# Blade server chassis, 6U, with built-in networking

## Who and why
Data centres that need many servers in little rack space, sharing power, cooling and network. Volume: 4,000 a year.

## Units it must take
- Eight half-width blades, 203 x 50 x 619 mm, 6.5 kg, 430 W at 12 V. Their ejector hooks pull on the bay's side with up to 100 N.
- Or four full-width blades, 417 x 50 x 619 mm, 13 kg, lying flat.
- Four supplies, 103 x 42 x 619 mm, 3.2 kg, 2,500 W at 200 to 240 V. A groove 6 mm high and 2.5 mm deep runs along each side, centred 27 mm up.
- Blades and supplies load from the front and mate blind at their backs.

## Rack and site
- 19-inch rack, 6U (266.7 mm): panel 482.6 mm wide, holes 465.1 mm apart, 450 mm opening.
- Rests on two side ledges, 425 mm clear between them, 45 mm above the chassis's underside.
- At most 920 mm deep behind the front posts, handles included.
- Site cords: IEC C19, 16 A.
- Air enters at the front, up to 35 °C, and leaves at the rear. No liquid.

## Targets
- At most 50 kg without blades and supplies. Two people lift it in by its sides; nothing projects there afterwards.
- Full load continues with two supplies lost.
- Air warms by at most 20 °C with one fan unit stopped.
- Two independent network paths to each blade. Each path offers four SFP+ ports, one QSFP, two RJ45 and one USB.
- Blades, supplies, fan and network units swap while running, without tools.
- A fan unit releases at 25 N or less, and stays in at a 100 N pull.
- With all units fitted, no finger reaches mains or a turning fan.
- Class A emissions.
- Locator button and status lamps, front and rear.

---

**What has to fit above what**

The blades and supplies set the size. Supplies behind the blades would need 2 x 619 = 1,238 mm of depth against 920, so they go underneath. Eight blades on edge would just fit across the width, but a 417 mm full-width blade can't stand in 6U. The blades therefore lie flat, in four rows of two.

The height then adds up tightly. Floor and ribs take 3.2 mm, the supply 42, and the first shelf's top lies at 47.4. Four rows at 54.4 mm pitch end under a hood 265.2 mm high, inside the 266.7 of 6U.

The ledges leave 425 mm, so the lower part is 423 wide and steps out at 45 mm to a 445 body. I run the side liners straight up from the narrow part, 418.2 apart inside. Three 1.2 mm walls leave each 103 mm supply a bay of 103.65, and a 10 mm divider leaves each blade 204.1. Above the step, the 11 mm between liner and hood is free for lifting handles.

**Keeping the shelves off the blades below**

A blade's top is only 1.2 mm below the next shelf. A plain 1.2 mm shelf, 418 mm wide with 13 kg spread over it, would sag about 6.5 mm. Nine embossed ribs, 2 mm high, raise its second moment from 89 to about 800 mm⁴ and cut the sag to about 0.85 mm, the shelf's own 2.4 kg included. Between half-width blades, a divider that ends 0.3 mm below the next shelf props it; above a full-width blade nothing does. There a 54 mm pitch would leave 0.8 mm, less than the sag, so the rows stand 54.4 mm apart. Thicker sheet is the other way, but the 1.2 mm sheets already weigh about 26 kg. At 1.5 mm they would gain 6.5 kg and take the chassis past 50.

The blade divider is a removable channel. One M3 screw holds it, and its nut sits in the hollow of a rib, clear of the blade below.

**Power and heat**

Blades take 8 x 430 W, fans 8 x 64 W and switches 2 x 72 W: about 4,100 W. Two supplies give 5,000 W, so two can fail. At 200 V a fully loaded supply draws at least 12.5 A. Two on one 16 A cord is impossible, so each gets its own C20 inlet.

The supplies end 193 mm short of the rear. A tray carries the inlets, and wires lead to blind-mate receptacles that pass under the midplane.

I size the air for an 18 °C rise: 4,100 / (1.2 x 1,005 x 18) = 0.19 m³/s. It must cross the midplane, a 4 mm board with heavy copper that joins everything. Connectors stand in columns, leaving four windows. Less the post that holds the dividers, 389 cm² stays open, and the air, swollen by the blades' heat to about 0.21 m³/s, passes at 5.4 m/s. Two of the shelves cross these windows, so their hooks for the bulkhead sit beside the openings.

**Sharing the rear face**

Above the inlet tray 207 mm remains. Fans of 120 mm would fit in one row, three at most, and one failure would cost a third of the air. Modules of 84 x 94 mm with 80 mm fans fit in two rows, eight in all, and one failure costs an eighth. Each has two counter-rotating stages in line.

Switches lying flat, 35 mm high, would leave about 172 mm, too little for two fan rows. They stand on edge instead, 34.5 mm wide, one beside each block of four fans. Two levers draw each switch home. The hand works 58 mm from the pivot and the claw about 7 mm, roughly 8 to 1.

**Latch and lifting handles**

A 0.8 mm leaf of spring stainless holds each fan module. Its lanced tongue rises into a window of the bay's roof. Pressing the tab takes about 3.4 N/mm x 3.2 mm = 11 N at the stop. A 100 N pull bends the tongue at 100 x 2.5 / (5 x 0.8² / 6) = 470 MPa, well below what hard-rolled 301 carries, and tends to lift it further into its window.

Fixed handles on the sides would foul the 450 mm opening. Four wire handles fold into pockets behind the hood. A reach of 24 mm from the pivot would leave only 15.6 mm for fingers, which is poor for gloves, so they reach 39 mm. If two carry all 50 kg, each takes 245 N there, while the hood's edge bears at 4.9 mm. Each wire end then presses on its pocket with 245 x (39 / 4.9 − 1) / 2 = 850 N. In 7 mm wire that gives 850 x 8.6 / 33.7 = 217 MPa, against 355 for S355; 6 mm wire would reach 390. The pocket's sheet bears 850 / (7 x 1.2) = 101 MPa, and its four rivets take about 430 N each, roughly half of what a 3 mm steel rivet carries.

**Making 4,000 a year**

The large sheets are galvanised steel, turret punched and bent on a brake, which asks for simple notches and one bend radius. Smaller pieces needed 8,000 times a year or more justify dies. Pieces with curled edges are plain steel, zinc plated afterwards so that the curls are covered too. Levers and fan handles are stamped from S355 and powder coated. The latch tab is moulded over its spring, and films and gaskets are cut on steel-rule dies.

Blind rivets join the shell without burning the zinc. They are countersunk, because the lower part has only 1 mm on each side between the ledges. Inside, the liners' rivets end in the supplies' side grooves. Fans, connectors, inlets, ports and fasteners are bought.

**Order of assembly**

1. Stand the supply walls in the base.
2. Tab the shelves into the left liner and close the right one over them. Hook on the bulkhead with its midplane, and fit the dividers.
3. Lower this cage into the base and rivet it.
4. Slide in the rear rail with both fan cages, and rivet it.
5. Fit the hood with its handles and indicator strip, then the ears.
6. Slide in the inlet tray, then fans, switches, supplies and blades.

**Check against the brief**

- Rack: met. Body 445 x 265.2, ears 482.6, slots 465.1 apart, lower part 423.
- Depth behind the posts: met, 830 mm to the screws of the switch levers.
- Mass: about 45 kg from sheet areas and bought parts; to be weighed.
- Lifting: met by calculation for strength, but not shown for balance; to be confirmed by a lift test. Folded handles stay inside the hood's face. Swung out, they leave 39 − 3.5 − 4.9 = 30.6 mm for fingers, and a gloved one is about 25 mm thick. Fans and switches bring the centre of mass about level with the rear handles; its place must be worked out and the pairs set to either side of it.
- Blades and supplies: met by calculation. Above a full-width blade, the shelf's calculated 0.85 mm sag leaves 0.35 mm of the 1.2 mm gap, and a load test must show that they don't rub. A 100 N ejector pull puts about 20 MPa on the divider's screw.
- Two supplies lost: met on power, 4,100 of 5,000 W. The midplane's heating at 208 A from one supply is to be tested.
- Air rise with one fan unit stopped: to be tested. At unchanged speed seven modules could leave 18 x 8/7 = 20.6 °C, so the switches' management processors speed them up. Air that enters at 35 °C reaches them at 53 °C and about 1.08 kg/m³, where 0.19 m³/s becomes 0.19 x 1.2 / 1.08 = 0.21. Each module must then move 0.21 / 7 = 0.030 m³/s, plus the leak. Their fans are rated 0.075 m³/s in free air; what they move against the resistance of chassis and guards is still open. A stopped module leaks air back, and no flap shuts an empty bay. One must be added, or the time that the blades can stand a swap worked out.
- Network: two switches, each with the ports asked for. The fast lanes on their boards are still to be laid out. The fan modules draw the switches' cooling air in through their faceplates, from exhaust at up to 53 °C and not from the front as asked. That needs a duct from the front, or the buyer's word, which isn't in yet. The cooling of their chips is to be tested.
- Swapping without tools: met; plugging in live is to be tested. Changing a row to a full-width blade does need an angle driver.
- Fan release: met by calculation, 11 N of the 25 allowed. Holding at 100 N: met by calculation for the tongue's strength, but not shown for its grip. Its lower corner overlaps the roof's edge by only 0.17 mm, which sheet tolerances can use up, so the tongue must rise further before the pull test.
- Fingers: the fan grilles have 3.6 mm holes, and boots cover the inlets' tails; a probe test remains. A module pulled out while running would have an open inner end until its rotors stop, so a guard punched from 1 mm sheet is screwed to the fan frame there, 4 mm from the rotor. Its slots are 3.8 mm wide at most, and it shuts about 30% of the fan's mouth.
- Class A emissions: to be tested. The grilles' gaskets are still plain foam and must become conductive; the seams of bays and cages have none and need contact springs. This is the largest open risk.
- Indicators: met, a lit button and two lamps at each end.

All four inlets share one tray, so replacing one means pulling every cord. Nothing in it moves in use, but whether such a full stop is allowed is still to be asked of the buyer.

design.py (build123d, millimetres) builds the pieces and their assembly, and ends with product, the parts list, where each made piece names the folder of its shop programs. Its other words: bodies: what moves as one, the first standing still; joins: how the copies of a body hold; joints: a tree, each at 0 in the pose drawn; stops: copies that meet at the end of a range; cables: drawn only; order: each copy with the way it comes from, and how far; show: about six seconds of the product at work; limbs: a latch, tab or flap that bends as part of its piece; yearly: how many are made in a year; spec: the ratings, loads, sizes and flows of such a product; tools: tool points with their payload. Part 1 of 3:

FILE: design.py
"""6U blade server chassis: eight blade bays over four supplies; fans, switches and mains inlets at the rear (-y)."""
from itertools import pairwise
from math import radians, sin, tan

from build123d import *


# Shell
WIDTH, HEIGHT, DEPTH, TUB, STEP = 445, 265.2, 812, 423, 45  # the tub is the narrow lower part; its steps ride on the rack's rails
T, TM = 1.2, 1.0  # sheet of the shell, and of cages and modules
SIDE, TUB_IN, CEILING = WIDTH / 2 - T, TUB / 2 - T, HEIGHT - T
BAY = TUB_IN - T  # inner face of the liners
LIP, ROW = 59, 54.4
SHELF_Z = [STEP + 2 * T + k * ROW for k in range(4)]
RIBS, RIB_L, RIB_W, RIB_H = [240 + 66 * k for k in range(9)], 400, 30, 2  # blades and supplies ride on the ribs of shelves and floor
SHELF_TABS, WALL_TABS, TAB, TAB_OUT = (240, 390, 540, 690, 770), (273, 537, 735), 20, 4  # tabs in slots
HOOKS, HOOK_SHIFT = ((-192, -105, 0, 105, 192), (-178, -156, 36, 58)), 3  # by which plain and screwed shelves hold the bulkhead
# Ears: rack 19, 6U
EAR_T, PANEL, RACK_HOLES, U = 2, 482.6, 465.1, 44.45
EAR_SLOTS = [n * U + hole - (6 * U - HEIGHT) / 2 for n, hole in ((2, 6.35), (3, 38.1), (5, 6.35))]
# Lifting handles
LIFT_Y, LIFT_Z, WIRE, WIRE_BEND = (309, 619), 104, 7, 8
LIFT_HALF, LIFT_DROP, LIFT_END, POCKET_HALF = 40, 39, 56, 48
LIFT_X = SIDE - WIRE / 2 - 0.2
# Blades and supplies
UNIT_L, BLADE_W, BLADE_H, SUPPLY_W, SUPPLY_H, DIVIDER_W = 619, 203, 50, 103, 42, 10
BLADE_X = (BAY + DIVIDER_W / 2) / 2
SUPPLY_PITCH = (2 * BAY + T) / 4
SUPPLY_X = [(k - 1.5) * SUPPLY_PITCH for k in range(4)]
EJECTOR_PIVOT, EJECTOR_SWING, EJECTOR_OUT = (7, 8), {"Blade": 55, "Supply": 50}, 5
BLADE_SCREW, SUPPLY_SCREW = (94, 11), (92, 11)
CLAW_Y = (DEPTH - 20, DEPTH - 6)  # windows in which the ejectors hook
# Bulkhead and midplane
BULK_Y, MID_T, STANDOFF = DEPTH - UNIT_L, 4, 6
MID_Y = BULK_Y - STANDOFF - MID_T
MID_HALF, MID_Z = 216, (24, 260)
AIR_WINDOWS = [(xs, zs) for xs in ((-143, 0), (70, 200)) for zs in ((68, 134), (158.8, 240.8))]
MID_HOLES = [(x, 54) for x in HOOKS[0]] + [(x, z - 2) for x in (-167, 47) for z in SHELF_Z[1::2]] + \
    [(x, 146) for x in (-209, -105, 7, 105)] + [(-105, 250), (105, 250), (208, 230)]
BLADE_PLUG, BLADE_PIN, SUPPLY_PLUG_Z, MAINS_Z = (60, 16), (68, 38), 35, 13
BLADE_NOSE, SUPPLY_NOSE, SWITCH_NOSE, FAN_NOSE, MAINS_NOSE = (26, 16), (46, 8), (12, 56), (16, 6), (20, 10)
INDICATOR_PLUGS, CABLE_X = [(-193, 212), (-193, 240)], -214  # on the midplane's rear and front
GROMMET_W, GROMMET_H = 5, 10  # its window in the bulkhead
HEADER_DEEP, PIN_D, PIN_L, PEG, PRESS = 12, 4, 30, 3, 0.09
# Rear: two blocks of one switch and four fans
BLOCK, CAGE_X, FAN_PITCH, FAN_ROW, FAN_Z = 215.5, -84.8, 87.5, 107, 56.4
FAN_W, FAN_H, FAN_L, HEADER_H = 84, 94, 160, 12
CAGE_IN, ROOF_Z, CAGE_RIVET_Z = 86.1, FAN_H + 0.6, -5.9
ROOF_TABS, DIVIDER_TABS, BAY_TABS, SMALL_TAB, SMALL_TAB_L = (25, 85, 145), (40, 120), (55, 115), 12, 2.5
RAIL_Z, RAIL_SCREW_Z, RAIL_SCREW_X, TRAY_SCREW_X = (44, 55.4), 50.4, (-59.6, 8, 40.5, 73), -25.5
# Fan module: two 80 mm fans in line in one frame, holes 71.5 apart
FAN_SIZE, FAN_THICK, FAN_HOLES, FAN_AXIS, HUB = 80, 40, 71.5, 41.5, 36
IMPELLERS = ("Outlet impeller", "Inlet impeller")
GUARD_RINGS, GUARD_WEB = (37, 32, 27, 22), 1.2
GRILLE_T, GRILLE_Y, GRILLE_PITCH, GRILLE_HOLE, GASKET_T, PLATE_Y = 0.5, 12, 4.15, 3.6, 2, 25
HANDLE_W, HANDLE_T, HANDLE_OUT = 11.5, 1.5, 20
LEAF_T, LEAF_W, LEAF_ROOT, LATCH_SWING, BARB_Y, BARB_ANGLE = 0.8, 12, 37, 4.3, 5.5, 20
LEAF_Z, TAB_W, TAB_Y = FAN_H - TM - LEAF_T, 14.3, -5.3
LENS_X, LENS_Z, LENS_D, LENS_FLANGE = -33.3, 88, 5, 7
BOARD_T, FAN_STANDOFF, FAN_PLUG_X = 1.6, 8, -25
FAN_BOARD_Z, FAN_BOARD_L, FAN_BOARD_W = FAN_H - FAN_STANDOFF - BOARD_T, MID_Y - T - HEADER_DEEP - 1, 22
FAN_BOARD_HOLES = [(FAN_PLUG_X, 35), (FAN_PLUG_X, 150)]
# Switch module
SWITCH_X, SWITCH_Z, SWITCH_W, SWITCH_H, SWITCH_L, SWITCH_BOARD_T = -209, 63, 34.5, 194, 170, 2
PORT_X = STANDOFF + SWITCH_BOARD_T  # top of the board
JACK_Z, USB_Z, SFP_Z, QSFP_Z, SFP_PITCH = (12.5, 181.5), 151.3, 80, 36, 14.25
LAMP_X, PIPE_X = 5.4, (3, PORT_X - 0.4)  # clear of the bend
PORT_LAMPS = [(LAMP_X, SFP_Z + 1.4 + (k - 1.5) * SFP_PITCH) for k in range(4)] + [(10, 170)]
LANE_LAMPS = [(LAMP_X - 0.4, QSFP_Z + (k - 1.5) * 4.1) for k in range(4)]
SWITCH_HOLES = [(15, 130), (35, 10), (35, 168), (66, 97), (158, 10), (158, 184)]
SWITCH_PLUG_X, SWITCH_PINS = PORT_X + 7, 42
CHIPS, CHIP_H, PAD_T = {"Switch chip": (105, 53, 35), "Processor": (105, 141, 21)}, 3, 0.5  # y, z, size
PADS, (LARGE_CHIP, SMALL_CHIP) = ("Large thermal pad", "Small thermal pad"), [size for *_, size in CHIPS.values()]
SINK_L, SINK_W, SINK_H, SINK_BASE, SINK_PINS, FINS, FIN_T, FIN_PITCH = 74, 70, 21, 3, 30, 13, 1.4, 4.1
SPRING_D, SPRING_WIRE, SPRING_L = 4.6, 0.6, 8
SINK_X = PORT_X + CHIP_H + PAD_T
LEVER_T, LEVER_X, LEVER_POST, LEVER_SWING = 1.5, 33.3, 10, 70
LEVER_OUT = LEVER_POST - TM + LEVER_T
PIVOT_Y, PIVOT_Z, LOCK_X, LOCK_Z = 7, 90.5, 26.5, 32.3  # heights from the module's middle
NOSE_Y, SLIT_X = 6, LEVER_X - LEVER_T - 0.5
# Inlet tray: IEC 60320 C20
TRAY_HALF, TRAY_TOP, TRAY_L, TRAY_PITCH = BAY - 0.4, 43.2, 172, 5.2
INLET_X, INLET_Z, INLET_SCREWS, INLET_FLANGE, MAINS_SCREWS = [-150 + 102 * k for k in range(4)], 23.2, 42, 3, 34
EARTH_AT, RING_T, BOOT_L, FILM_T = (3, 75), 0.8, 45, 0.5
# Indicators: a lit button over two lamps, at the rear and at the front
BUTTON_Z, LAMP_DROP, INDICATOR_HOLES = (220, 250), (10, 16.3), [(-38, 0), (-38, -18)]
# Fasteners
BIG, SMALL, HEADS = 3, 2.4, {3: 6, 2.4: 4.6}  # blind rivets with 120 degree countersunk heads
TUB_RIVET_Z = 30  # low enough for the riveter's nose under the step
THREAD_IN = 3.5  # how far the captive screws back out

X, Y, Z, BOTH, HERE = Vector(1, 0, 0), Vector(0, 1, 0), Vector(0, 0, 1), (-1, 1), [Location()]
DOWN, UP = (Align.CENTER, Align.CENTER, Align.MAX), (Align.CENTER, Align.CENTER, Align.MIN)


def at(x, y, z, way):
    """A place whose z axis points this way."""
    return Location(Plane((x, y, z), z_dir=way))


def about(middle, size):
    return middle - size / 2, middle + size / 2


# Fasteners of the shell
LIP_RIVETS = [at(s * WIDTH / 2, y, 53, s * X) for s in BOTH for y in (40, 120, 200, 309, 464, 619, 760)]
BULK_RIVETS = [at(s * WIDTH / 2, BULK_Y + 7, z, s * X) for s in BOTH for z in (90, 140, 190, 240)]
TOP_RIVETS = [at(s * (BAY + 6.4), y, HEIGHT, Z) for s in BOTH for y in (225, 464, 760)]
STRIP_RIVETS = [at(-WIDTH / 2, 12, z, -X) for z in (86, 126, 166, 240)]
EAR_RIVETS = [at(s * WIDTH / 2, DEPTH - 15, z, s * X) for s in BOTH for z in (75, 130, 185)]
LINER_RIVETS = [at(s * TUB / 2, y, TUB_RIVET_Z, s * X) for s in BOTH for y in (220, 360, 500, 640, 780)]
RAIL_RIVETS = [at(s * TUB / 2, y, TUB_RIVET_Z, s * X) for s in BOTH for y in (25, 130)]
POCKETS = [Pos(0, y, LIFT_Z) * Rot(Z=turn) for turn in (180, 0) for y in LIFT_Y]
POCKET_RIVETS = [at(WIDTH / 2, s * (POCKET_HALF + 9), z, X) for s in BOTH for z in (-20, 9)]
SHELF_SCREWS = [at(s * (BAY + 6.3), DEPTH, -7.5, Y) for s in BOTH]
DIVIDER_NUT, DIVIDER_SCREW = at(1, RIBS[-1], RIB_H - T, -Z), at(1, RIBS[-1], RIB_H + TM, Z)
SHELVES = [Pos(Z=z) for z in SHELF_Z]
WALLS = [Pos(X=k * SUPPLY_PITCH) for k in (-1, 0, 1)]
WALL_SLOTS = [wall * Pos(Y=y) for wall in WALLS for y in WALL_TABS]
# Cages
CAGES = [Pos(CAGE_X + k * BLOCK, T, FAN_Z) for k in (0, 1)]
RAIL_SCREWS = [at(x, -T, RAIL_SCREW_Z - FAN_Z, -Y) for x in RAIL_SCREW_X]
TRAY_LOCK = at(TRAY_SCREW_X, -T - TM, RAIL_SCREW_Z - FAN_Z, -Y)
CAGE_RIVETS = [at(s * (CAGE_IN + TM), y, z + CAGE_RIVET_Z, s * X) for s, z in ((1, 0), (1, FAN_ROW), (-1, FAN_ROW)) for y in (25, 135)]
BAY_RIVETS = [at(-CAGE_IN - 2 * TM, y, CAGE_RIVET_Z, -X) for y in (25, 135)]
ROOF_RIVETS = [at(s * (CAGE_IN - 5), y, HEIGHT - FAN_Z, Z) for s in BOTH for y in BAY_TABS]
SWITCH_IN_CAGE = Pos(SWITCH_X - CAGE_X, -T, SWITCH_Z - FAN_Z)
# Modules
FANS = [cage * Pos(s * FAN_PITCH / 2, 0, z) for z in (FAN_ROW, 0) for cage in CAGES for s in BOTH]
SWITCHES = [cage * SWITCH_IN_CAGE for cage in CAGES]
BLADES = [Pos(-s * BLADE_X + BLADE_W / 2, DEPTH, z + RIB_H) * Rot(Z=180) for z in SHELF_Z[::-1] for s in BOTH]
SUPPLIES = [Pos(x + SUPPLY_W / 2, DEPTH, T + RIB_H) * Rot(Z=180) for x in SUPPLY_X[::-1]]
INDICATORS = [Location(Plane((STANDOFF - SIDE, 0, BUTTON_Z[0]), x_dir=-Y, z_dir=-X)),
              Location(Plane((-BAY - 8, DEPTH, BUTTON_Z[1]), x_dir=Y, z_dir=X))]
STRIP_STANDOFFS = [INDICATORS[0] * at(x, y, STANDOFF, -Z) for x, y in INDICATOR_HOLES]
LINER_STANDOFFS = [INDICATORS[1] * at(x, y, 8, -Z) for x, y in INDICATOR_HOLES]
FAN_SEAT, STAGES = Location(Plane((0, PLATE_Y + TM, FAN_AXIS), x_dir=X, z_dir=Y)), [Pos(Z=k * FAN_THICK) for k in (0, 1)]
FAN_SCREWS = [at(a * FAN_HOLES / 2, PLATE_Y, FAN_AXIS + b * FAN_HOLES / 2, -Y) for a in BOTH for b in BOTH]
GUARD_SCREWS = [at(p.position.X, PLATE_Y + 2 * TM + 2 * FAN_THICK, p.position.Z, Y) for p in FAN_SCREWS]
LID_RIVETS = [at(s * FAN_W / 2, y, FAN_H - 6.5, s * X) for s in BOTH for y in (40, 150)]
GRILLE_RIVETS = [at(s * FAN_W / 2, GRILLE_Y + 5.5, FAN_AXIS + z, s * X) for s in BOTH for z in (-20, 20)]
HANDLE_RIVETS = [at(0, 5.5, 0, -Z), at(0, 5.5, FAN_H - HEADER_H + TM, Z)]
LEAF_RIVETS = [at(0, LEAF_ROOT + y, FAN_H, Z) for y in (4, 12)]
FAN_STANDOFFS = [at(x, y, FAN_H, -Z) for x, y in FAN_BOARD_HOLES]
SWITCH_STANDOFFS = [at(0, y, z, X) for y, z in SWITCH_HOLES]
COVER_SCREWS = [at(25, y, SWITCH_H / 2 * (1 + s), s * Z) for s in BOTH for y in (35, 150)]
PIVOTS = [at(SWITCH_W, PIVOT_Y, SWITCH_H / 2 + s * PIVOT_Z, -X) for s in BOTH]
LOCKS = [at(LOCK_X, -LEVER_OUT, SWITCH_H / 2 + s * LOCK_Z, -Y) for s in BOTH]
LEVER_STANDOFFS = [p * Pos(Z=-LEVER_OUT - TM) for p in LOCKS]
SINKS = [Plane.YZ.location * Pos(y, z, SINK_X) for y, z, _ in CHIPS.values()]
PUSH_PINS = [sink * Pos(0, s * SINK_PINS, SINK_BASE) for sink in SINKS for s in BOTH]
INLETS = [Plane.XZ.location * Pos(x, INLET_Z, TM) for x in INLET_X]
RECEPTACLES = [Plane.XZ.location * Pos(x, MAINS_Z, -TRAY_L) * Rot(Y=180) for x in SUPPLY_X]
INLET_BOLTS = [p * Pos(s * INLET_SCREWS / 2, 0, INLET_FLANGE) for p in INLETS for s in BOTH]
MAINS_BOLTS = [p * Pos(s * MAINS_SCREWS / 2, 0, INLET_FLANGE) for p in RECEPTACLES for s in BOTH]
# Midplane: x and y of the board are x and z of the chassis; its top faces the rear
MIDPLANE = Plane.XZ.offset(-MID_Y - MID_T).location
MID_STANDOFFS = [at(x, BULK_Y, z, -Y) for x, z in MID_HOLES]
GROMMET = Pos(CABLE_X, BULK_Y, INDICATOR_PLUGS[1][1]) * Rot(X=-90)
BLADE_SPOTS = [(p.position.X - BLADE_W / 2 - BLADE_PLUG[0], p.position.Z + BLADE_PLUG[1]) for p in BLADES]
SUPPLY_SPOTS = [(x, SUPPLY_PLUG_Z) for x in SUPPLY_X[::-1]]
SWITCH_SPOTS = [(p.position.X + SWITCH_PLUG_X, SWITCH_Z + SWITCH_H / 2) for p in SWITCHES]
FAN_SPOTS = [(p.position.X + FAN_PLUG_X, p.position.Z + FAN_BOARD_Z + BOARD_T + FAN_NOSE[1] / 2) for p in FANS]
FRONT_PINS = [(p.position.X - BLADE_W / 2 - BLADE_PIN[0], p.position.Z + BLADE_PIN[1]) for p in BLADES]
REAR_PINS = [(x, z + s * SWITCH_PINS) for x, z in SWITCH_SPOTS for s in BOTH]


def pegs(nose):
    """The two pegs of a midplane connector, on its long axis."""
    w, h = nose
    return [(s * (w / 2 - 1), 0) if w > h else (0, s * (h / 2 - 1)) for s in BOTH]


PEG_HOLES = [(x + a, z + b) for spots, nose in (
    (BLADE_SPOTS, BLADE_NOSE), (SUPPLY_SPOTS, SUPPLY_NOSE), (SWITCH_SPOTS, SWITCH_NOSE), (FAN_SPOTS, FAN_NOSE)) for x, z in spots for a, b in pegs(nose)]


# ---- Sheet-metal features
def block(xs, ys, zs, mode=Mode.ADD):
    """A box between these faces."""
    with Locations((min(xs), min(ys), min(zs))):
        Box(*(abs(b - a) for a, b in (xs, ys, zs)), align=Align.MIN, mode=mode)


def cut(xs, ys, zs):
    block(xs, ys, zs, Mode.SUBTRACT)


def fold(plane, span, *path, t=T, side=1, r=None):
    """Sheet bent along a path of right angles; it lies to the path's left (side 1) or right (-1). Inside radius t."""
    ways = [(Vector(b) - a).normalized() for a, b in pairwise(path)]
    halves = [way.rotate(Axis.Z, 90) * side * t / 2 for way in ways]
    middle = [Vector(p) + a + b for p, a, b in zip(path, [Vector(), *halves], [*halves, Vector()])]
    across, radius, end = Vector(*map(abs, plane.z_dir)), (r or t) + t / 2, middle[0]
    with BuildSketch(Plane(across * min(span), plane.x_dir, plane.z_dir)) as section:
        with BuildLine():
            for corner, (before, after) in zip(middle[1:], pairwise(ways)):
                Line(end, corner - before * radius)
                end = TangentArc(corner - before * radius, corner + after * radius, tangent=before) @ 1
            Line(end, middle[-1])
        trace(line_width=t)
    extrude(section.sketch, abs(span[1] - span[0]), dir=across)


def hem(nose, way, length):
    """An open hem, three sheets thick, whose nose points to the rear."""
    with BuildSketch(Plane(nose, x_dir=Y, z_dir=way)) as section:
        with BuildLine():
            bow = CenterArc((1.5 * TM, 0), TM, 90, 180)
            PolarLine(bow @ 0, 6, 0)
            PolarLine(bow @ 1, 6, 0)
        trace(line_width=TM)
    extrude(section.sketch, length, dir=way)


def dimples(places, h=2, top=6):
    """Embossed guides; each place lies on the face that they stand on."""
    for mode, z in ((Mode.ADD, 0), (Mode.SUBTRACT, -TM)):
        with Locations([p * Pos(Z=z) for p in places]):
            Cone(top / 2 + h, top / 2, h, align=UP, mode=mode)


def ribs(top):
    """Embossed across a sheet whose top lies at this height."""
    for mode, z in ((Mode.ADD, top), (Mode.SUBTRACT, top - T)):
        with BuildSketch(Plane.XY.offset(z)) as feet:
            with Locations([(0, y) for y in RIBS]):
                RectangleRounded(RIB_L + 2 * RIB_H, RIB_W + 2 * RIB_H, 3 + RIB_H)
        extrude(feet.sketch, RIB_H, taper=45, mode=mode)


def rivet_holes(places, d, play=0.2):
    with Locations(places):
        CounterSinkHole((d + play) / 2, HEADS[d] / 2, 4, 120)


def screw_seats(places, depth=2):
    with Locations(places):
        CounterSinkHole(2.05, 2.75, depth, 90)


def holes(places, d, depth=T):
    with Locations(places):
        Hole(d / 2, depth)


def collars(places, under, t=TM):
    """Extruded collars, tapped M3, in a sheet that begins so far under each place."""
    with Locations([p * Pos(Z=-under) for p in places]):
        Cylinder(1.5 + t / 2, t + 1.1, align=DOWN)
        Cylinder(1.5, t + 1.1, align=DOWN, mode=Mode.SUBTRACT)


def honeycomb(x, z, pitch, columns, rows):
    """Staggered rows; every second one is a hole shorter."""
    return [(x + (i + j % 2 / 2) * pitch, z + j * pitch * sin(radians(60))) for j in range(rows) for i in range(columns - j % 2)]


def outside(points, *boxes):
    return [(x, z) for x, z in points if not any(a < x < b and c < z < d for (a, b), (c, d) in boxes)]


def vents(y, points, size, six=True, t=TM):
    """Hexagonal or round holes through a face at y."""
    with BuildPart() as punch:
        with BuildSketch(Plane.XZ.offset(0.1 - y)):
            RegularPolygon(size / 2, 6, major_radius=False, rotation=30) if six else Circle(size / 2)
        extrude(amount=-t - 0.2)
    with Locations([(x, 0, z) for x, z in points]):
        add(punch.part, clean=False, mode=Mode.SUBTRACT)


def funnel(place, size, lead, depth):
    """A socket for a nose of this size, with a lead-in."""
    w, h = size[0] + 0.2, size[1] + 0.2
    with BuildSketch(Plane(place)) as mouth:
        Rectangle(w + 2 * lead, h + 2 * lead)
    extrude(mouth.sketch, -lead, taper=45, mode=Mode.SUBTRACT)
    with Locations(place):
        Box(w, h, depth, align=DOWN, mode=Mode.SUBTRACT)


# ---- Shell
def make_base():
    with BuildPart() as base:
        half = [(TUB / 2, 0), (TUB / 2, STEP), (SIDE, STEP), (SIDE, LIP)]
        fold(Plane.XZ, (0, DEPTH), *[(-x, z) for x, z in half[::-1]], *half)
        ribs(T)
        with Locations(WALL_SLOTS):
            cut(about(0, T + 0.4), about(0, TAB + 0.4), (0, T))
        rivet_holes(LIP_RIVETS + LINER_RIVETS + RAIL_RIVETS, BIG)
    return base.part


def make_hood():
    with BuildPart() as hood:
        fold(Plane.XZ, (0, DEPTH), (WIDTH / 2, STEP), (WIDTH / 2, HEIGHT), (-WIDTH / 2, HEIGHT), (-WIDTH / 2, STEP))
        for s in BOTH:
            cut((s * (SIDE - 2 * T), s * WIDTH / 2), (DEPTH - 2 * EAR_T - 0.2, DEPTH), (LIP, HEIGHT))
        with Locations(POCKETS):
            cut((SIDE, WIDTH / 2), about(0, 2 * POCKET_HALF), (-LIFT_DROP - 5, -5))
            for s in BOTH:  # the ends of these slots stop the handle
                cut((SIDE, WIDTH / 2), (s * (LIFT_HALF - 4), s * POCKET_HALF), (-5, WIRE / 2))
        rivet_holes(LIP_RIVETS + BULK_RIVETS + TOP_RIVETS + STRIP_RIVETS + EAR_RIVETS + [p * r for p in POCKETS for r in POCKET_RIVETS], BIG)
        rivet_holes([cage * p for cage in CAGES for p in ROOF_RIVETS], SMALL)
    return hood.part


def make_ear(s):
    with BuildPart() as ear:
        fold(Plane.XY, (62, 259.5), (s * (SIDE - EAR_T), DEPTH - 27), (s * (SIDE - EAR_T), DEPTH), (s * PANEL / 2, DEPTH), t=EAR_T, side=-s)
        fillet(ear.edges().filter_by(Axis.Y).group_by(Axis((0, 0, 0), s * X))[-1], 5)
        with BuildSketch(Plane.XZ.offset(-DEPTH)):
            with Locations([(s * RACK_HOLES / 2, z) for z in EAR_SLOTS]):
                SlotOverall(10, 7)
        extrude(amount=EAR_T, mode=Mode.SUBTRACT)
        rivet_holes(EAR_RIVETS, BIG)
    return ear.part

def make_pocket():
    with BuildPart() as pocket:
        half = [(TUB_IN + 0.7 + T, POCKET_HALF), (SIDE, POCKET_HALF), (SIDE, POCKET_HALF + 16)]
        fold(Plane.XY, (-LIFT_DROP - 5, 15), *[(x, -y) for x, y in half[::-1]], *half)
        for s in BOTH:  # seats for the handle's ends
            cut((LIFT_X - WIRE / 2 - 0.2, SIDE), (s * (POCKET_HALF - 1), s * (LIFT_END + 1)), about(0, WIRE + 0.4))
        rivet_holes(POCKET_RIVETS, BIG)
    return pocket.part


def make_lifting_handle():
    with BuildPart() as handle:
        with BuildLine(Plane.YZ) as path:
            half = [(LIFT_HALF, -LIFT_DROP), (LIFT_HALF, 0), (LIFT_END, 0)]
            FilletPolyline([(-y, z) for y, z in half[::-1]] + half, radius=WIRE_BEND)
        with BuildSketch(Plane.XZ.offset(LIFT_END)):
            Circle(WIRE / 2)
        sweep(path=path.line)
    return handle.part

def make_liner(s):
    """Side wall of the front bays; the strip at its front closes the gap to the hood."""
    web, strip = (s * BAY, s * TUB_IN), SIDE - EAR_T - 0.2
    tops = [p for p in TOP_RIVETS if p.position.X * s > 0]
    with BuildPart() as liner:
        block(web, (BULK_Y, DEPTH - 3 * T), (3, CEILING - 3 * T))
        block(web, (DEPTH - 10, DEPTH), (3, STEP))
        fold(Plane.XY, (SHELF_Z[0], CEILING - 3 * T), (s * BAY, DEPTH - 10), (s * BAY, DEPTH), (s * strip, DEPTH), side=-s)
        for p in tops:
            fold(Plane.XZ, about(p.position.Y, 24), (s * BAY, CEILING - 10), (s * BAY, CEILING), (s * (SIDE - T), CEILING), side=-s)
        with Locations([(0, y, z) for y in SHELF_TABS for z in SHELF_Z]):
            cut(web, about(0, TAB + 0.4), (-T, 0.5))
        with Locations(SHELVES[1::2]):  # the wings of the screwed shelves pass here
            cut((s * BAY, s * (BAY + 2 * T)), (DEPTH - 17.3, DEPTH), (-13, 0.5))
        if s > 0:
            cut(web, CLAW_Y, (0, T + RIB_H + 6))
            with Locations(SHELVES):
                cut(web, CLAW_Y, (RIB_H + 2.2, RIB_H + 6))
        else:
            for drop, h in zip((0, *LAMP_DROP), (4.6, 2.4, 2.4)):
                cut((-BAY, -BAY - 8), (DEPTH - 3 * T, DEPTH), about(BUTTON_Z[1] - drop, h))
            holes(LINER_STANDOFFS, 4.2)
        holes([shelf * p for shelf in SHELVES[1::2] for p in SHELF_SCREWS], 3.4)
        rivet_holes(LINER_RIVETS + tops, BIG)
    return liner.part


def make_shelf(screwed=False):
    with BuildPart() as shelf:
        block((-BAY, BAY), (BULK_Y, DEPTH), (-T, 0))
        with Locations([(0, y) for y in SHELF_TABS]):
            block(about(0, 2 * (TUB_IN + TAB_OUT)), about(0, TAB), (-T, 0))
        with Locations([(x, BULK_Y) for x in HOOKS[screwed]]):
            block((-1.5, 4.5), (-5, 0), (-T, 0))
            block((4.5, 4.5 + HOOK_SHIFT), (-5, -T - 0.2), (-T, 0))
        ribs(0)
        if screwed:
            block(about(0, 2 * (BAY + 9.9)), (DEPTH - 17, DEPTH - 6), (-T, 0))
            for s in BOTH:
                fold(Plane.YZ, (s * (BAY + 2.7), s * (BAY + 9.9)), (DEPTH - 10, 0), (DEPTH - T, 0), (DEPTH - T, -12.5), side=-1)
            collars(SHELF_SCREWS, T, T)
        else:
            with Locations(WALL_SLOTS):
                cut(about(0, T + 0.4), about(0, TAB + 0.4), (-T, 0))
        holes([DIVIDER_NUT], 4.2)
    return shelf.part


def make_blade_divider():
    w, h = DIVIDER_W / 2, ROW - T - 0.3
    with BuildPart() as divider:
        fold(Plane.XZ, (BULK_Y, DEPTH - 25), (w, h), (-w, h), (-w, RIB_H), (w, RIB_H), t=TM)
        fold(Plane.XY, (RIB_H, h - 1), (-w, DEPTH - 22), (-w, DEPTH), (w, DEPTH), t=TM, side=-1)
        block((-w, -w + TM), (DEPTH - 26, DEPTH - 20), (RIB_H + 3, h - 3))
        cut((-w, -w + TM), (DEPTH - 25, CLAW_Y[1]), (0, RIB_H + 6))
        block((-w, -w + TM), (BULK_Y - TAB_OUT, BULK_Y), about(ROW / 2, TAB))  # enters the bulkhead
        holes([DIVIDER_SCREW], 3.4)
    return divider.part


def make_supply_wall():
    with BuildPart() as wall:
        block(about(0, T), (BULK_Y + 0.5, DEPTH), (T + RIB_H, SHELF_Z[0] - T))
        for y in WALL_TABS:
            block(about(0, T), about(y, TAB), (0, SHELF_Z[0] + 1))
        cut(about(0, T), CLAW_Y, (0, T + RIB_H + 6))
    return wall.part


def make_bulkhead():
    """Carries the midplane, and stops blades and supplies"""
    web = (BULK_Y - T, BULK_Y)
    with BuildPart() as bulkhead:
        fold(Plane.XY, (62, 258), (-SIDE, BULK_Y + 13), (-SIDE, BULK_Y - T), (SIDE, BULK_Y - T), (SIDE, BULK_Y + 13))
        block(about(0, 2 * BAY), web, (T + 0.5, CEILING - 0.5))
        for xs, zs in AIR_WINDOWS:
            cut(xs, web, zs)
        block(about(0, 2 * DIVIDER_W), web, MID_Z)  # a post, slotted for the dividers' tabs
        with Locations(SHELVES):
            cut(about((TM - DIVIDER_W) / 2, TM + 0.5), web, about(ROW / 2, TAB + 2))
        with Locations([(x, 0, z) for x, z in BLADE_SPOTS]):
            cut(about(0, 36), web, (-13, BLADE_PIN[1] - BLADE_PLUG[1] + 5))
        with Locations([(x, 0) for x in SUPPLY_X]):
            cut(about(0, 92), web, (5, 43))
        with Locations([(x, 0, z - T / 2) for k, z in enumerate(SHELF_Z) for x in HOOKS[k % 2]]):
            cut(about(0, 9.5), web, about(0, 2))
        holes(MID_STANDOFFS, 4.2)
        cut(about(CABLE_X, GROMMET_W), web, about(GROMMET.position.Z, GROMMET_H))
        rivet_holes(BULK_RIVETS, BIG)
    return bulkhead.part


def make_midplane():
    """"""
    low, high = MID_Z
    with BuildPart() as board:
        with BuildSketch() as outline:
            half = [(BAY - 2, low), (BAY - 2, LIP), (MID_HALF, LIP), (MID_HALF, high)]
            Polygon(half + [(-x, z) for x, z in half[::-1]], align=None)
            for (x0, x1), (z0, z1) in AIR_WINDOWS:
                with Locations((x0, z0)):
                    Rectangle(x1 - x0, z1 - z0, align=Align.MIN, mode=Mode.SUBTRACT)
            fillet(outline.vertices(), 3)
        extrude(amount=MID_T)
        holes(MID_HOLES + FRONT_PINS + REAR_PINS, 3.2, MID_T)
        holes(PEG_HOLES, PEG, MID_T)
    return board.part


# ---- Rear cage
def make_rail():
    """Roof of the inlet tray's bay, turned up at the rear to the rail that holds the cages."""
    low, top = RAIL_Z
    with BuildPart() as rail:
        fold(Plane.YZ, about(0, 2 * BAY), (5, low), (0, low), (0, top), side=-1)
        block(about(0, 2 * (BAY - 3)), (5, 150), (low, low + T))
        fold(Plane.XZ, (10, 146), (TUB_IN, 4), (TUB_IN, low + T), (-TUB_IN, low + T), (-TUB_IN, 4))
        block(about(0, 2 * (SIDE - 1.5)), (0, T), (low + 3 * T, top))
        for cage, switch, left in zip(CAGES, SWITCHES, (-SIDE + 1.5, SWITCH_X + BLOCK - 4)):
            block((left, switch.position.X + SWITCH_W), (0, T), (top, SWITCH_Z - TM))
            fold(Plane.YZ, about(cage.position.X, 140), (140, low), (154, low), (154, FAN_Z - TM))  # legs under the cages
        screw_seats([cage * p for cage in CAGES for p in RAIL_SCREWS])
        holes([cage * TRAY_LOCK for cage in CAGES], 3.6, 3)
        rivet_holes(RAIL_RIVETS, BIG)
    return rail.part


def make_cage_wall(s):
    web, middle = (s * CAGE_IN, s * (CAGE_IN + TM)), s * (CAGE_IN + 1.5 * TM)
    low, top = (RAIL_Z[0] if s < 0 else STEP) + T - FAN_Z, CEILING - FAN_Z
    with BuildPart() as wall:
        block(web, (2.5, FAN_L), (low, top - 0.5))
        hem((middle, 0, 0), Z, top - 1)
        for y in BAY_TABS:  # riveted to the hood
            cut(web, about(y, 2 * SMALL_TAB + 3), (top - 3, top))
            fold(Plane.XZ, about(y, 2 * SMALL_TAB), (web[1], top - 4), (web[1], top), (s * (CAGE_IN - 10), top), t=TM, side=s)
        with Locations([(0, y, ROOF_Z + z) for y in ROOF_TABS for z in (0, FAN_ROW)]):
            cut(web, about(0, SMALL_TAB + 0.4), (0, TM + 0.3))
        if s < 0:
            z = SWITCH_Z - FAN_Z + SWITCH_H + 0.6
            for y in BAY_TABS:
                cut(web, about(y - T, SMALL_TAB + 0.6), (z - 0.3, z + TM + 0.3))
            dimples([at(web[1], y, z, -X) for y in (60, 110, 150) for z in (40, 170)])
        rivet_holes(CAGE_RIVETS + BAY_RIVETS + ROOF_RIVETS, SMALL)
    return wall.part


def make_fan_floor(tapped):
    """Floor of two fan bays. The upper one's flange is the crossbar; the lower one's takes the rail's screws."""
    with BuildPart() as floor:
        fold(Plane.YZ, about(0, 2 * CAGE_IN), (8, 0), (0, 0), (0, -9.8), t=TM)
        block(about(0, 2 * (CAGE_IN - 3)), (7, FAN_L - 4), (-TM, 0))
        fold(Plane.XZ, (11, FAN_L - 12), (CAGE_IN, -9.8), (CAGE_IN, 0), (-CAGE_IN, 0), (-CAGE_IN, -9.8), t=TM)
        fold(Plane.YZ, about(0, 2 * CAGE_IN), (FAN_L - 9, 0), (FAN_L, 0), (FAN_L, 6), t=TM, side=-1)  # the fans' stop
        for y in DIVIDER_TABS:
            cut(about(TM, TM + 0.3), about(y, SMALL_TAB + 0.4), (-TM, 0))
        holes([at(s * CAGE_IN, p.position.Y, CAGE_RIVET_Z, X) for s in BOTH for p in BAY_RIVETS], SMALL + 0.2)
        if tapped:
            collars(RAIL_SCREWS + [TRAY_LOCK * Pos(Z=-TM)], T)
    return floor.part


def make_fan_roof():
    sheet = (ROOF_Z, ROOF_Z + TM)
    with BuildPart() as roof:
        block(about(0, 2 * CAGE_IN), (0, FAN_L), sheet)
        for y in ROOF_TABS:
            block(about(0, 2 * (CAGE_IN + SMALL_TAB_L)), about(y, SMALL_TAB), sheet)
        for y in DIVIDER_TABS:
            cut(about(TM, TM + 0.3), about(y, SMALL_TAB + 0.4), sheet)
        with Locations([(s * CAGE_IN, y) for s in BOTH for y in BAY_TABS]):  # room for the hood's rivets and the switch bay's tabs
            cut(about(0, 16), about(0, SMALL_TAB + 4), sheet)
        for s in BOTH:  # seats of the latches
            cut(about(s * FAN_PITCH / 2, 10), (BARB_Y - 0.8, BARB_Y + 9), sheet)
    return roof.part


def make_fan_divider():
    web = about(TM, TM)
    with BuildPart() as divider:
        block(web, (2.5, FAN_L - 4), (0, ROOF_Z))
        hem((0, 0, 0), Z, ROOF_Z)
        for y in DIVIDER_TABS:
            block(web, about(y, SMALL_TAB), (-SMALL_TAB_L, ROOF_Z + SMALL_TAB_L))
        dimples([at(web[0], y, z, -X) for y in (70, 145) for z in (20, 74)])
    return divider.part


def make_switch_bay():
    left, top, wall = -0.4 - TM, SWITCH_H + 0.6, CAGE_X - CAGE_IN - TM - SWITCH_X
    end = SWITCH_L - 4
    with BuildPart() as bay:
        fold(Plane.XZ, (0, end), (SLIT_X, top + TM), (left, top + TM), (left, -TM), (SLIT_X, -TM), t=TM)
        fold(Plane.XZ, (18, FAN_L), (SLIT_X - 1, 0), (wall, 0), (wall, FAN_Z - SWITCH_Z - 9.8), t=TM, side=-1)
        block((SLIT_X, wall), (18, FAN_L), (top, top + TM))
        for y in BAY_TABS:
            block((wall, wall + SMALL_TAB_L + 1), about(y, SMALL_TAB), (top, top + TM))
        for y in ROOF_TABS:
            cut((wall - SMALL_TAB_L, wall), about(y, SMALL_TAB + 4), (top, top + TM))
        for z, s in ((0, -1), (top, 1)):
            block((SLIT_X, SWITCH_W + 0.3), (0, NOSE_Y), (z, z + s * TM))  # the lever's claw hooks behind this nose
            fold(Plane.YZ, (20, SLIT_X), (FAN_L + 3, z), (SWITCH_L, z), (SWITCH_L, z - s * 8), t=TM, side=s)  # the module's stop
        rivet_holes([SWITCH_IN_CAGE.inverse() * p for p in BAY_RIVETS], SMALL)
    return bay.part


def make_indicator_strip():
    with BuildPart() as strip:
        fold(Plane.XY, (SWITCH_Z, 260), (-SIDE, 48), (-SIDE, 0), (SWITCH_X - 1.8, 0))
        for drop, h in zip((0, *LAMP_DROP), (4.6, 2.4, 2.4)):
            cut((-SIDE, STANDOFF - SIDE), (0, 3 * T), about(BUTTON_Z[0] - drop, h))
        holes(STRIP_STANDOFFS, 4.2)
        rivet_holes(STRIP_RIVETS, BIG)
    return strip.part


def make_indicator_board():
    """"""
    with BuildPart() as board:
        block((-44, -3), (-24, 6), (0, BOARD_T))
        holes(INDICATOR_HOLES, 3.2, BOARD_T)
    return board.part


# ---- Fan module
def make_fan_housing():
    w, foot = FAN_W / 2, HANDLE_W / 2 + 0.25  # the hems keep the handle from turning on its rivets
    with BuildPart() as housing:
        fold(Plane.XZ, (2.5, FAN_L - 3), (-w, FAN_H), (-w, 0), (w, 0), (w, FAN_H), t=TM)
        block(about(0, HANDLE_W - 2), (0, 3), (0, TM))
        for s in BOTH:
            side = (s * w, s * (w - TM))
            block(side, (FAN_L - 4, FAN_L), (3, FAN_H))
            block(side, (0, 3), (FAN_H - HEADER_H, FAN_H))
            hem((s * (w - 1.5 * TM), 0, 4), Z, FAN_H - HEADER_H - 5.5)
            hem((s * foot, 0, 1.5 * TM), s * X, w - foot - 4)
        rivet_holes(LID_RIVETS + GRILLE_RIVETS + HANDLE_RIVETS[:1], SMALL)
    return housing.part


def make_fan_lid():
    w, low = FAN_W / 2 - TM, FAN_H - HEADER_H
    with BuildPart() as lid:
        fold(Plane.YZ, about(0, 2 * w), (PLATE_Y + 2, FAN_H), (0, FAN_H), (0, low + 3), t=TM)
        fold(Plane.YZ, (LENS_X + 6, w), (0, low + 5), (0, low), (GRILLE_Y, low), t=TM)
        block(about(LENS_X, 9), (0, TM), (low, low + 4))
        block(about(0, 2 * (w - 3)), (PLATE_Y, FAN_L), (FAN_H - TM, FAN_H))
        fold(Plane.XZ, (PLATE_Y + 5, FAN_L), (w, low + 0.5), (w, FAN_H), (-w, FAN_H), (-w, low + 0.5), t=TM)
        neck = FAN_H - 3 - LEAF_ROOT * tan(radians(LATCH_SWING))  # the slot's end stops the tab
        cut(about(0, LEAF_W + 0.6), (0, BARB_Y + 11), (neck, FAN_H))
        holes([at(LENS_X, 0, LENS_Z, Y)], LENS_D + 0.1)
        holes(FAN_STANDOFFS, 4.2)
        rivet_holes(LID_RIVETS + LEAF_RIVETS + HANDLE_RIVETS[1:], SMALL)
    return lid.part


def make_fan_plate():
    """Seat of an 80 mm fan, which also shuts the way back over the fans"""
    w, web = FAN_W / 2 - TM, (PLATE_Y, PLATE_Y + TM)
    with BuildPart() as plate:
        block(about(0, 2 * (w - 3)), web, (TM, FAN_H - TM))
        for zs in ((TM, FAN_AXIS - 29), (FAN_AXIS + 29, FAN_H - TM)):
            block(about(0, FAN_SIZE), web, zs)
        fold(Plane.XY, about(FAN_AXIS, 53), (w, GRILLE_Y + 1.5), (w, web[1]), (-w, web[1]), (-w, GRILLE_Y + 1.5), t=TM)
        with BuildSketch(Plane.XZ.offset(-PLATE_Y)):
            with Locations((0, FAN_AXIS)):
                Circle(FAN_SIZE / 2 - 1)
                Rectangle(72, 76, mode=Mode.INTERSECT)
        extrude(amount=-TM, mode=Mode.SUBTRACT)
        cut((-FAN_SIZE / 2, FAN_PLUG_X + FAN_BOARD_W / 2 + 1), web, (FAN_BOARD_Z - 1, FAN_H))
        cut(about(0, LEAF_W + 2), web, (FAN_H - 4, FAN_H))
        holes(FAN_SCREWS, 5.3)
        rivet_holes(GRILLE_RIVETS, SMALL)
    return plate.part


def make_fan_guard():
    """Keeps fingers off the rotors at the inner end of a module pulled out while they turn"""
    with BuildPart() as guard:
        with BuildSketch():
            for r in GUARD_RINGS:  # from the outside in
                Circle(r + GUARD_WEB / 2)
                Circle(r - GUARD_WEB / 2, mode=Mode.SUBTRACT)
            Circle(HUB / 2)
            for length, turn in ((74, 0), (74, 90), (100, 45), (100, 135)):
                Rectangle(length, GUARD_WEB, rotation=turn)
            with GridLocations(FAN_HOLES, FAN_HOLES, 2, 2):
                Circle(4.2)
                Circle(2.65, mode=Mode.SUBTRACT)
        extrude(amount=TM)
    return guard.part


def make_grille():
    w, top = FAN_W / 2 - 2 * TM, FAN_H - HEADER_H
    with BuildPart() as grille:
        fold(Plane.XY, (2 * TM, top), (-w, GRILLE_Y + 10), (-w, GRILLE_Y), (w, GRILLE_Y), (w, GRILLE_Y + 10), t=GRILLE_T)
        rivet_holes(GRILLE_RIVETS, SMALL)
        vents(GRILLE_Y, honeycomb(-8.5 * GRILLE_PITCH, 6.2, GRILLE_PITCH, 18, 21), GRILLE_HOLE, six=False, t=GRILLE_T)
    return grille.part


def make_gasket():
    """As cut: the housing squeezes its band by a quarter."""
    band, squeeze = 3, 0.8
    w, low = FAN_W / 2 - TM + squeeze, TM - squeeze
    with BuildPart() as gasket:
        block((-w, w), (GRILLE_Y - GASKET_T, GRILLE_Y), (low, FAN_H - HEADER_H))
        fillet(gasket.edges().filter_by(Axis.Y).group_by(Axis.Z)[0], TM + squeeze)
        cut((band - w, w - band), (0, GRILLE_Y), (low + band, FAN_H))
    return gasket.part


def make_fan_handle():
    end, top = GRILLE_Y - GASKET_T - 0.3, FAN_H - HEADER_H
    with BuildPart() as handle:
        fold(Plane.YZ, about(0, HANDLE_W), (end, top), (-HANDLE_OUT, top), (-HANDLE_OUT, TM), (end, TM), t=HANDLE_T, r=5)
        fillet(handle.edges().filter_by(Axis.Z).group_by(Axis.Y)[-1], 2)
        rivet_holes(HANDLE_RIVETS, SMALL, play=0.3)  # room for the paint
    return handle.part

def make_latch_spring():
    """A leaf with a lanced tongue, whose slope is the ramp and whose tip is the catch"""
    root = BARB_Y + 7.8
    with BuildPart() as leaf:
        with BuildSketch(Plane.XY.offset(LEAF_Z)) as outline:
            with Locations((0, -7.5)):
                RectangleRounded(LEAF_W, LEAF_ROOT + 24.5, 1, align=(Align.CENTER, Align.MIN))
            with Locations((0, BARB_Y - 1.8)):
                RectangleRounded(7, root - BARB_Y + 3.8, 0.4, align=(Align.CENTER, Align.MIN), mode=Mode.SUBTRACT)
            with Locations((0, -4.5)):  # keys the tab
                Circle(1.25, mode=Mode.SUBTRACT)
        extrude(amount=LEAF_T)
        with BuildSketch(Plane.YZ) as tongue:
            with BuildLine():
                start = Line((root + 3, LEAF_Z + LEAF_T / 2), (root, LEAF_Z + LEAF_T / 2))
                knee = JernArc(start @ 1, start % 1, 4.5 * LEAF_T, -BARB_ANGLE)
                PolarLine(knee @ 1, 6.8, 180 - BARB_ANGLE)
            trace(line_width=LEAF_T)
        extrude(amount=2.5, both=True)
        rivet_holes(LEAF_RIVETS, SMALL)
    return leaf.part


def make_latch_tab():
    parting = LEAF_Z + LEAF_T / 2
    with BuildPart() as tab:
        for rise, draft in ((-3.6, 0.15), (0, 0), (3.2, 0.15)):
            with BuildSketch(Plane((0, TAB_Y, parting + rise))):
                RectangleRounded(TAB_W - draft, 8 - draft, 1 - draft / 2)
        loft(ruled=True)
        with Locations((0, TAB_Y, parting - 3.6)):
            Box(TAB_W - 4, 4.2, 2, align=UP, mode=Mode.SUBTRACT)
        fillet(tab.edges(Select.LAST).filter_by_position(Axis.Z, parting - 3, parting), 0.5)
        block(about(0, LEAF_W), (-2.5, 2), (FAN_H - 3, LEAF_Z))  # meets the end of the lid's slot
        add(make_latch_spring(), mode=Mode.SUBTRACT)
    return tab.part

def make_lens():
    with BuildPart() as lens:
        Cylinder(LENS_D / 2, 1.8, align=UP)
        fillet(lens.edges().sort_by(Axis.Z)[-1], 0.8)
        Cylinder(LENS_FLANGE / 2, 2, align=DOWN)
    return lens.part


def make_fan_board():
    """"""
    with BuildPart() as board:
        block(about(FAN_PLUG_X, FAN_BOARD_W), (3, FAN_BOARD_L), (0, BOARD_T))
        holes(FAN_BOARD_HOLES, 3.2, BOARD_T)
    return board.part


# ---- Switch module: x across from its left side, z up from its lower edge
PORTS = [((PORT_X, PORT_X + 13.6), about(z, 16)) for z in JACK_Z] + [
    ((PORT_X, PORT_X + 13.8), about(USB_Z, 5.8)), ((PORT_X, PORT_X + 9.6), about(SFP_Z, 4 * SFP_PITCH + 0.4)), ((PORT_X, PORT_X + 9.5), about(QSFP_Z, 19.3))]


def grown(box, by):
    return [(a - by, b + by) for a, b in box]


def make_switch_tray():
    slits = [((SLIT_X, SWITCH_W), about(z, 56)) for z in (0, SWITCH_H)]
    with BuildPart() as tray:
        fold(Plane.XZ, (3, SWITCH_L - 4), (SLIT_X, SWITCH_H), (0, SWITCH_H), (0, 0), (SLIT_X, 0), t=TM)
        fold(Plane.XY, (3, SWITCH_H - 3), (0, 6), (0, 0), (SWITCH_W, 0), t=TM)
        block((3, SWITCH_W), (0, TM), (1.2, SWITCH_H - 1.2))
        for xs, zs in [grown(port, 0.2) for port in PORTS] + slits + [(about(x, 2.8), about(z, 2.4)) for x, z in PORT_LAMPS]:
            cut(xs, (0, TM), zs)
        holes(SWITCH_STANDOFFS + LEVER_STANDOFFS, 4.2)
        screw_seats(COVER_SCREWS)
        vents(0, LANE_LAMPS, 2, six=False)
        field = [(x, z) for z, x in honeycomb(7, 8.4, 4.35, 43, 7)]
        plain = [((0, 21), (0, 111)), ((0, 25), (0, 24)), ((0, 14.5), (166, 175))] + [(about(LOCK_X, 13), about(p.position.Z, 13)) for p in LOCKS]
        vents(0, outside(field, *plain, *[grown(box, 2.9) for box in PORTS + slits]), 3.3, six=False)
    return tray.part


def make_switch_cover():
    web = (SWITCH_W - TM, SWITCH_W)
    with BuildPart() as cover:
        fold(Plane.XZ, (24, SWITCH_L), (19, TM), (SWITCH_W, TM), (SWITCH_W, SWITCH_H - TM), (19, SWITCH_H - TM), t=TM)
        block(web, (21, 24), (4, SWITCH_H - 4))
        block(web, (TM, 21), (0, SWITCH_H))  # its edge backs the faceplate
        collars(COVER_SCREWS, TM)
        holes(PIVOTS, 4.2)
    return cover.part


def make_lever(s):
    """The upper (1) or lower (-1) lever, about its pivot."""
    lock = LOCK_Z - PIVOT_Z
    heel = [Vector(-PIVOT_Y, h).rotate(Axis.Z, LEVER_SWING) for h in (13, 6)]  # meets the bay's edge when the claw is out
    back, edge, claw = heel[0].X, -PIVOT_Y - 0.3, NOSE_Y + 0.3 - PIVOT_Y
    outline = [(claw, 9), (claw, 5.5), (-4.5, 3), (-4.5, -1), *[(p.X, p.Y) for p in heel[::-1]], (back, lock - 6), (edge, lock - 6),
               (edge, -20), (5.5, -5), (5.5, 3), (3.3, 9)]
    out = -LEVER_OUT - PIVOT_Y
    with BuildPart() as lever:
        with BuildSketch(Plane.YZ.offset(LEVER_X - LEVER_T)) as side:
            Polygon([(y, s * z) for y, z in outline], align=None)
            fillet([v for v in side.vertices() if v.X > back + 0.1 or s * v.Y > lock], 0.8)
            Circle(2.25, mode=Mode.SUBTRACT)
        extrude(amount=LEVER_T, dir=X)
        fold(Plane.XY, about(s * lock, 12), (LEVER_X, back + 2), (LEVER_X, out), (LOCK_X - 5.5, out), t=LEVER_T, side=-1, r=1.2)
        fillet(lever.edges().filter_by(Axis.Y).group_by(Axis.X)[0], 4)
        holes([at(LOCK_X, out, s * lock, Y)], 4.2, 2)
    return lever.part


def make_switch_board():
    """"""
    with BuildPart() as board:
        block((3, MID_Y - HEADER_DEEP - 1), (3, SWITCH_H - 3), (0, SWITCH_BOARD_T))
        holes(SWITCH_HOLES + [(p.position.Y, p.position.Z) for p in PUSH_PINS], 3.2, SWITCH_BOARD_T)
    return board.part


def make_light_pipe():
    """A bar behind the faceplate with a tip in each lamp hole"""
    status = PORT_LAMPS[-1]
    with BuildPart() as pipe:
        with BuildSketch(Plane.XZ.offset(-TM)) as bar:
            low, high, (left, edge) = LANE_LAMPS[0][1] - 2, status[1] + 2, PIPE_X
            Polygon((left, low), (edge, low), (edge, high - 4), (status[0] + 2, high - 4), (status[0] + 2, high), (left, high), align=None)
            fillet(bar.vertices(), 0.5)
        extrude(amount=2, dir=Y)
        with BuildSketch(Plane.XZ.offset(-TM)):
            with Locations(PORT_LAMPS):
                Rectangle(2.4, 2)
            with Locations(LANE_LAMPS):
                Circle(0.8)
        extrude(amount=TM)
    return pipe.part


def sink_section():
    with BuildSketch() as section:
        Rectangle(SINK_W, SINK_BASE, align=(Align.CENTER, Align.MIN))
        with GridLocations(FIN_PITCH, 0, FINS, 1):
            Rectangle(FIN_T, SINK_H, align=(Align.CENTER, Align.MIN))
        fillet([v for v in section.vertices() if abs(v.X) < SINK_W / 2], 0.5)
    return section.sketch


def make_heat_sink():
    """"""
    with BuildPart() as sink:
        extrude(Plane.YZ * sink_section(), SINK_L / 2, both=True)
        holes([(0, s * SINK_PINS) for s in BOTH], 3.2, SINK_BASE)
    return sink.part


def make_tube(d, bore, length):
    with BuildPart() as tube:
        Cylinder(d / 2, length, align=UP)
        Hole(bore / 2)
    return tube.part


def make_sink_spring():
    return make_tube(SPRING_D, SPRING_D - 2 * SPRING_WIRE, SPRING_L)


# ---- Inlet tray
def make_inlet_tray():
    w, locks = TRAY_HALF - 3, [cage * TRAY_LOCK for cage in CAGES]
    left, right = [p.position.X for p in locks]
    with BuildPart() as tray:
        fold(Plane.YZ, (-w, w), (-TM, TRAY_TOP - 3), (-TM, T), (TRAY_L, T), (TRAY_L, 24), t=TM)
        fold(Plane.XZ, (3, TRAY_L - 4), (-TRAY_HALF, TRAY_TOP - 1), (-TRAY_HALF, T), (TRAY_HALF, T), (TRAY_HALF, TRAY_TOP - 1), t=TM)
        cut(about(0, 2 * TRAY_HALF), (18, TRAY_L), (TUB_RIVET_Z - 4, TRAY_TOP))  # passes under the rail's rivets
        for xs in ((-w, left - 9), (left + 9, right - 9), (right + 9, w)):
            fold(Plane.YZ, xs, (-TM, TRAY_TOP - 6), (-TM, TRAY_TOP), (8, TRAY_TOP), t=TM, side=-1)
        for x in (left, right):
            block(about(x, 13), (-TM, 0), (TRAY_TOP - 4, FAN_Z - 0.6))
        for x in INLET_X:
            cut(about(x, 33.4), (-TM, 0), about(INLET_Z, 25.4))
        for x in SUPPLY_X:
            cut(about(x, MAINS_NOSE[0] + 0.4), (TRAY_L - TM, TRAY_L), about(MAINS_Z, MAINS_NOSE[1] + 0.4))
        collars(INLET_BOLTS + MAINS_BOLTS, INLET_FLANGE)
        holes(locks, 4.2)
        holes([(*EARTH_AT, T)], 4)
        field = honeycomb(-38.5 * TRAY_PITCH, INLET_Z - 13.5, TRAY_PITCH, 78, 7)
        vents(-TM, outside(field, *[(about(x, 52), (0, STEP)) for x in INLET_X], *[(about(x, 60), about(INLET_Z, 12)) for x in INLET_X]), 4.1)
    return tray.part


def make_film():
    """Insulates the tray's floor under the mains wires"""
    with BuildPart() as film:
        with BuildSketch(Plane.XY.offset(T + TM)):
            with Locations((0, TRAY_L / 2 + 3)):
                RectangleRounded(2 * TRAY_HALF - 10, TRAY_L - 16, 4)
            with Locations(EARTH_AT):
                Circle(10, mode=Mode.SUBTRACT)
        extrude(amount=FILM_T)
    return film.part


def make_baffle():
    """Carries the tray's roof on to the midplane, so that the fans don't draw air back through the tray"""
    with BuildPart() as baffle:
        block(about(0, 2 * (BAY - 1.5)), (130, MID_Y - 0.5), (RAIL_Z[0] - FILM_T, RAIL_Z[0]))
        fillet(baffle.edges().filter_by(Axis.Z), 2)
    return baffle.part


# ---- Bought parts
def cross(z, size=3, depth=1.2):
    with Locations((0, 0, z)):
        for turn in (0, 90):
            Box(size, size / 4, 2 * depth, rotation=(0, 0, turn), mode=Mode.SUBTRACT)


def make_rivet(d, grip):
    """As set."""
    head = HEADS[d] / 2
    with BuildPart() as rivet:
        Cone(d / 2, head, (head - d / 2) * tan(radians(30)), align=DOWN)
        Cylinder(d / 2, grip, align=DOWN)
        with Locations((0, 0, -grip)):
            Cylinder(0.7 * d, 0.6 * d, align=DOWN)
    return rivet.part


def make_flat_screw(length):
    with BuildPart() as screw:
        Cone(2, 2.75, 0.75, align=DOWN)
        Cylinder(1.5, length, align=DOWN)
        cross(0, 2.6, 1)
    return screw.part


def make_screw(d, length, head=(5.6, 2.4)):
    with BuildPart() as screw:
        Cylinder(head[0] / 2, head[1], align=UP)
        chamfer(screw.edges().sort_by(Axis.Z)[-1], head[1] / 2)
        Cylinder(d / 2, length, align=DOWN)
        cross(head[1], depth=1)
    return screw.part


def make_ferrule(sheet):
    with BuildPart() as ferrule:
        Cylinder(4, 3, align=UP)
        Cylinder((4.2 + PRESS) / 2, sheet, align=DOWN)
        Hole(1.55)
    return ferrule.part


def make_thumb_screw(length, neck=3):
    with BuildPart() as screw:
        with BuildSketch(Plane.XY.offset(neck)):
            RegularPolygon(5.75, 24)
        extrude(amount=6)
        with Locations((0, 0, neck)):
            Cylinder(1.5, neck + length, align=DOWN)
        with Locations((0, 0, neck + 6)):
            Cylinder(3.6, 1, mode=Mode.SUBTRACT)
            Cylinder(3, 1)
        cross(neck + 6.5, 3.6, 2)
    return screw.part


def make_nut(d, flats):
    with BuildPart() as nut:
        with BuildSketch():
            RegularPolygon(flats / 2, 6, major_radius=False)
            Circle(d / 2, mode=Mode.SUBTRACT)
        extrude(amount=0.8 * d)
    return nut.part


def make_clinch_nut():
    with BuildPart() as nut:
        Cylinder(3.15, 1.5, align=UP)
        Cylinder(2.1, 0.9, align=DOWN)
        Hole(1.5)
    return nut.part


def make_grommet():
    """Its slot passes the plug of the front indicator's cable"""
    with BuildPart() as grommet:
        with Locations((0, 0, -T / 2)):
            Box(GROMMET_W + 2, GROMMET_H + 2, T + 2)
            Box(GROMMET_W + 2, GROMMET_H + 2, T, mode=Mode.SUBTRACT)
            Box(GROMMET_W, GROMMET_H, T)
            Box(GROMMET_W - 2, GROMMET_H - 2, T + 2, mode=Mode.SUBTRACT)
    return grommet.part


def make_slab(w, l, h):
    with BuildPart() as slab:
        Box(w, l, h, align=UP)
    return slab.part


def make_stud():
    with BuildPart() as stud:
        Cylinder(2, 10, align=UP)
    return stud.part
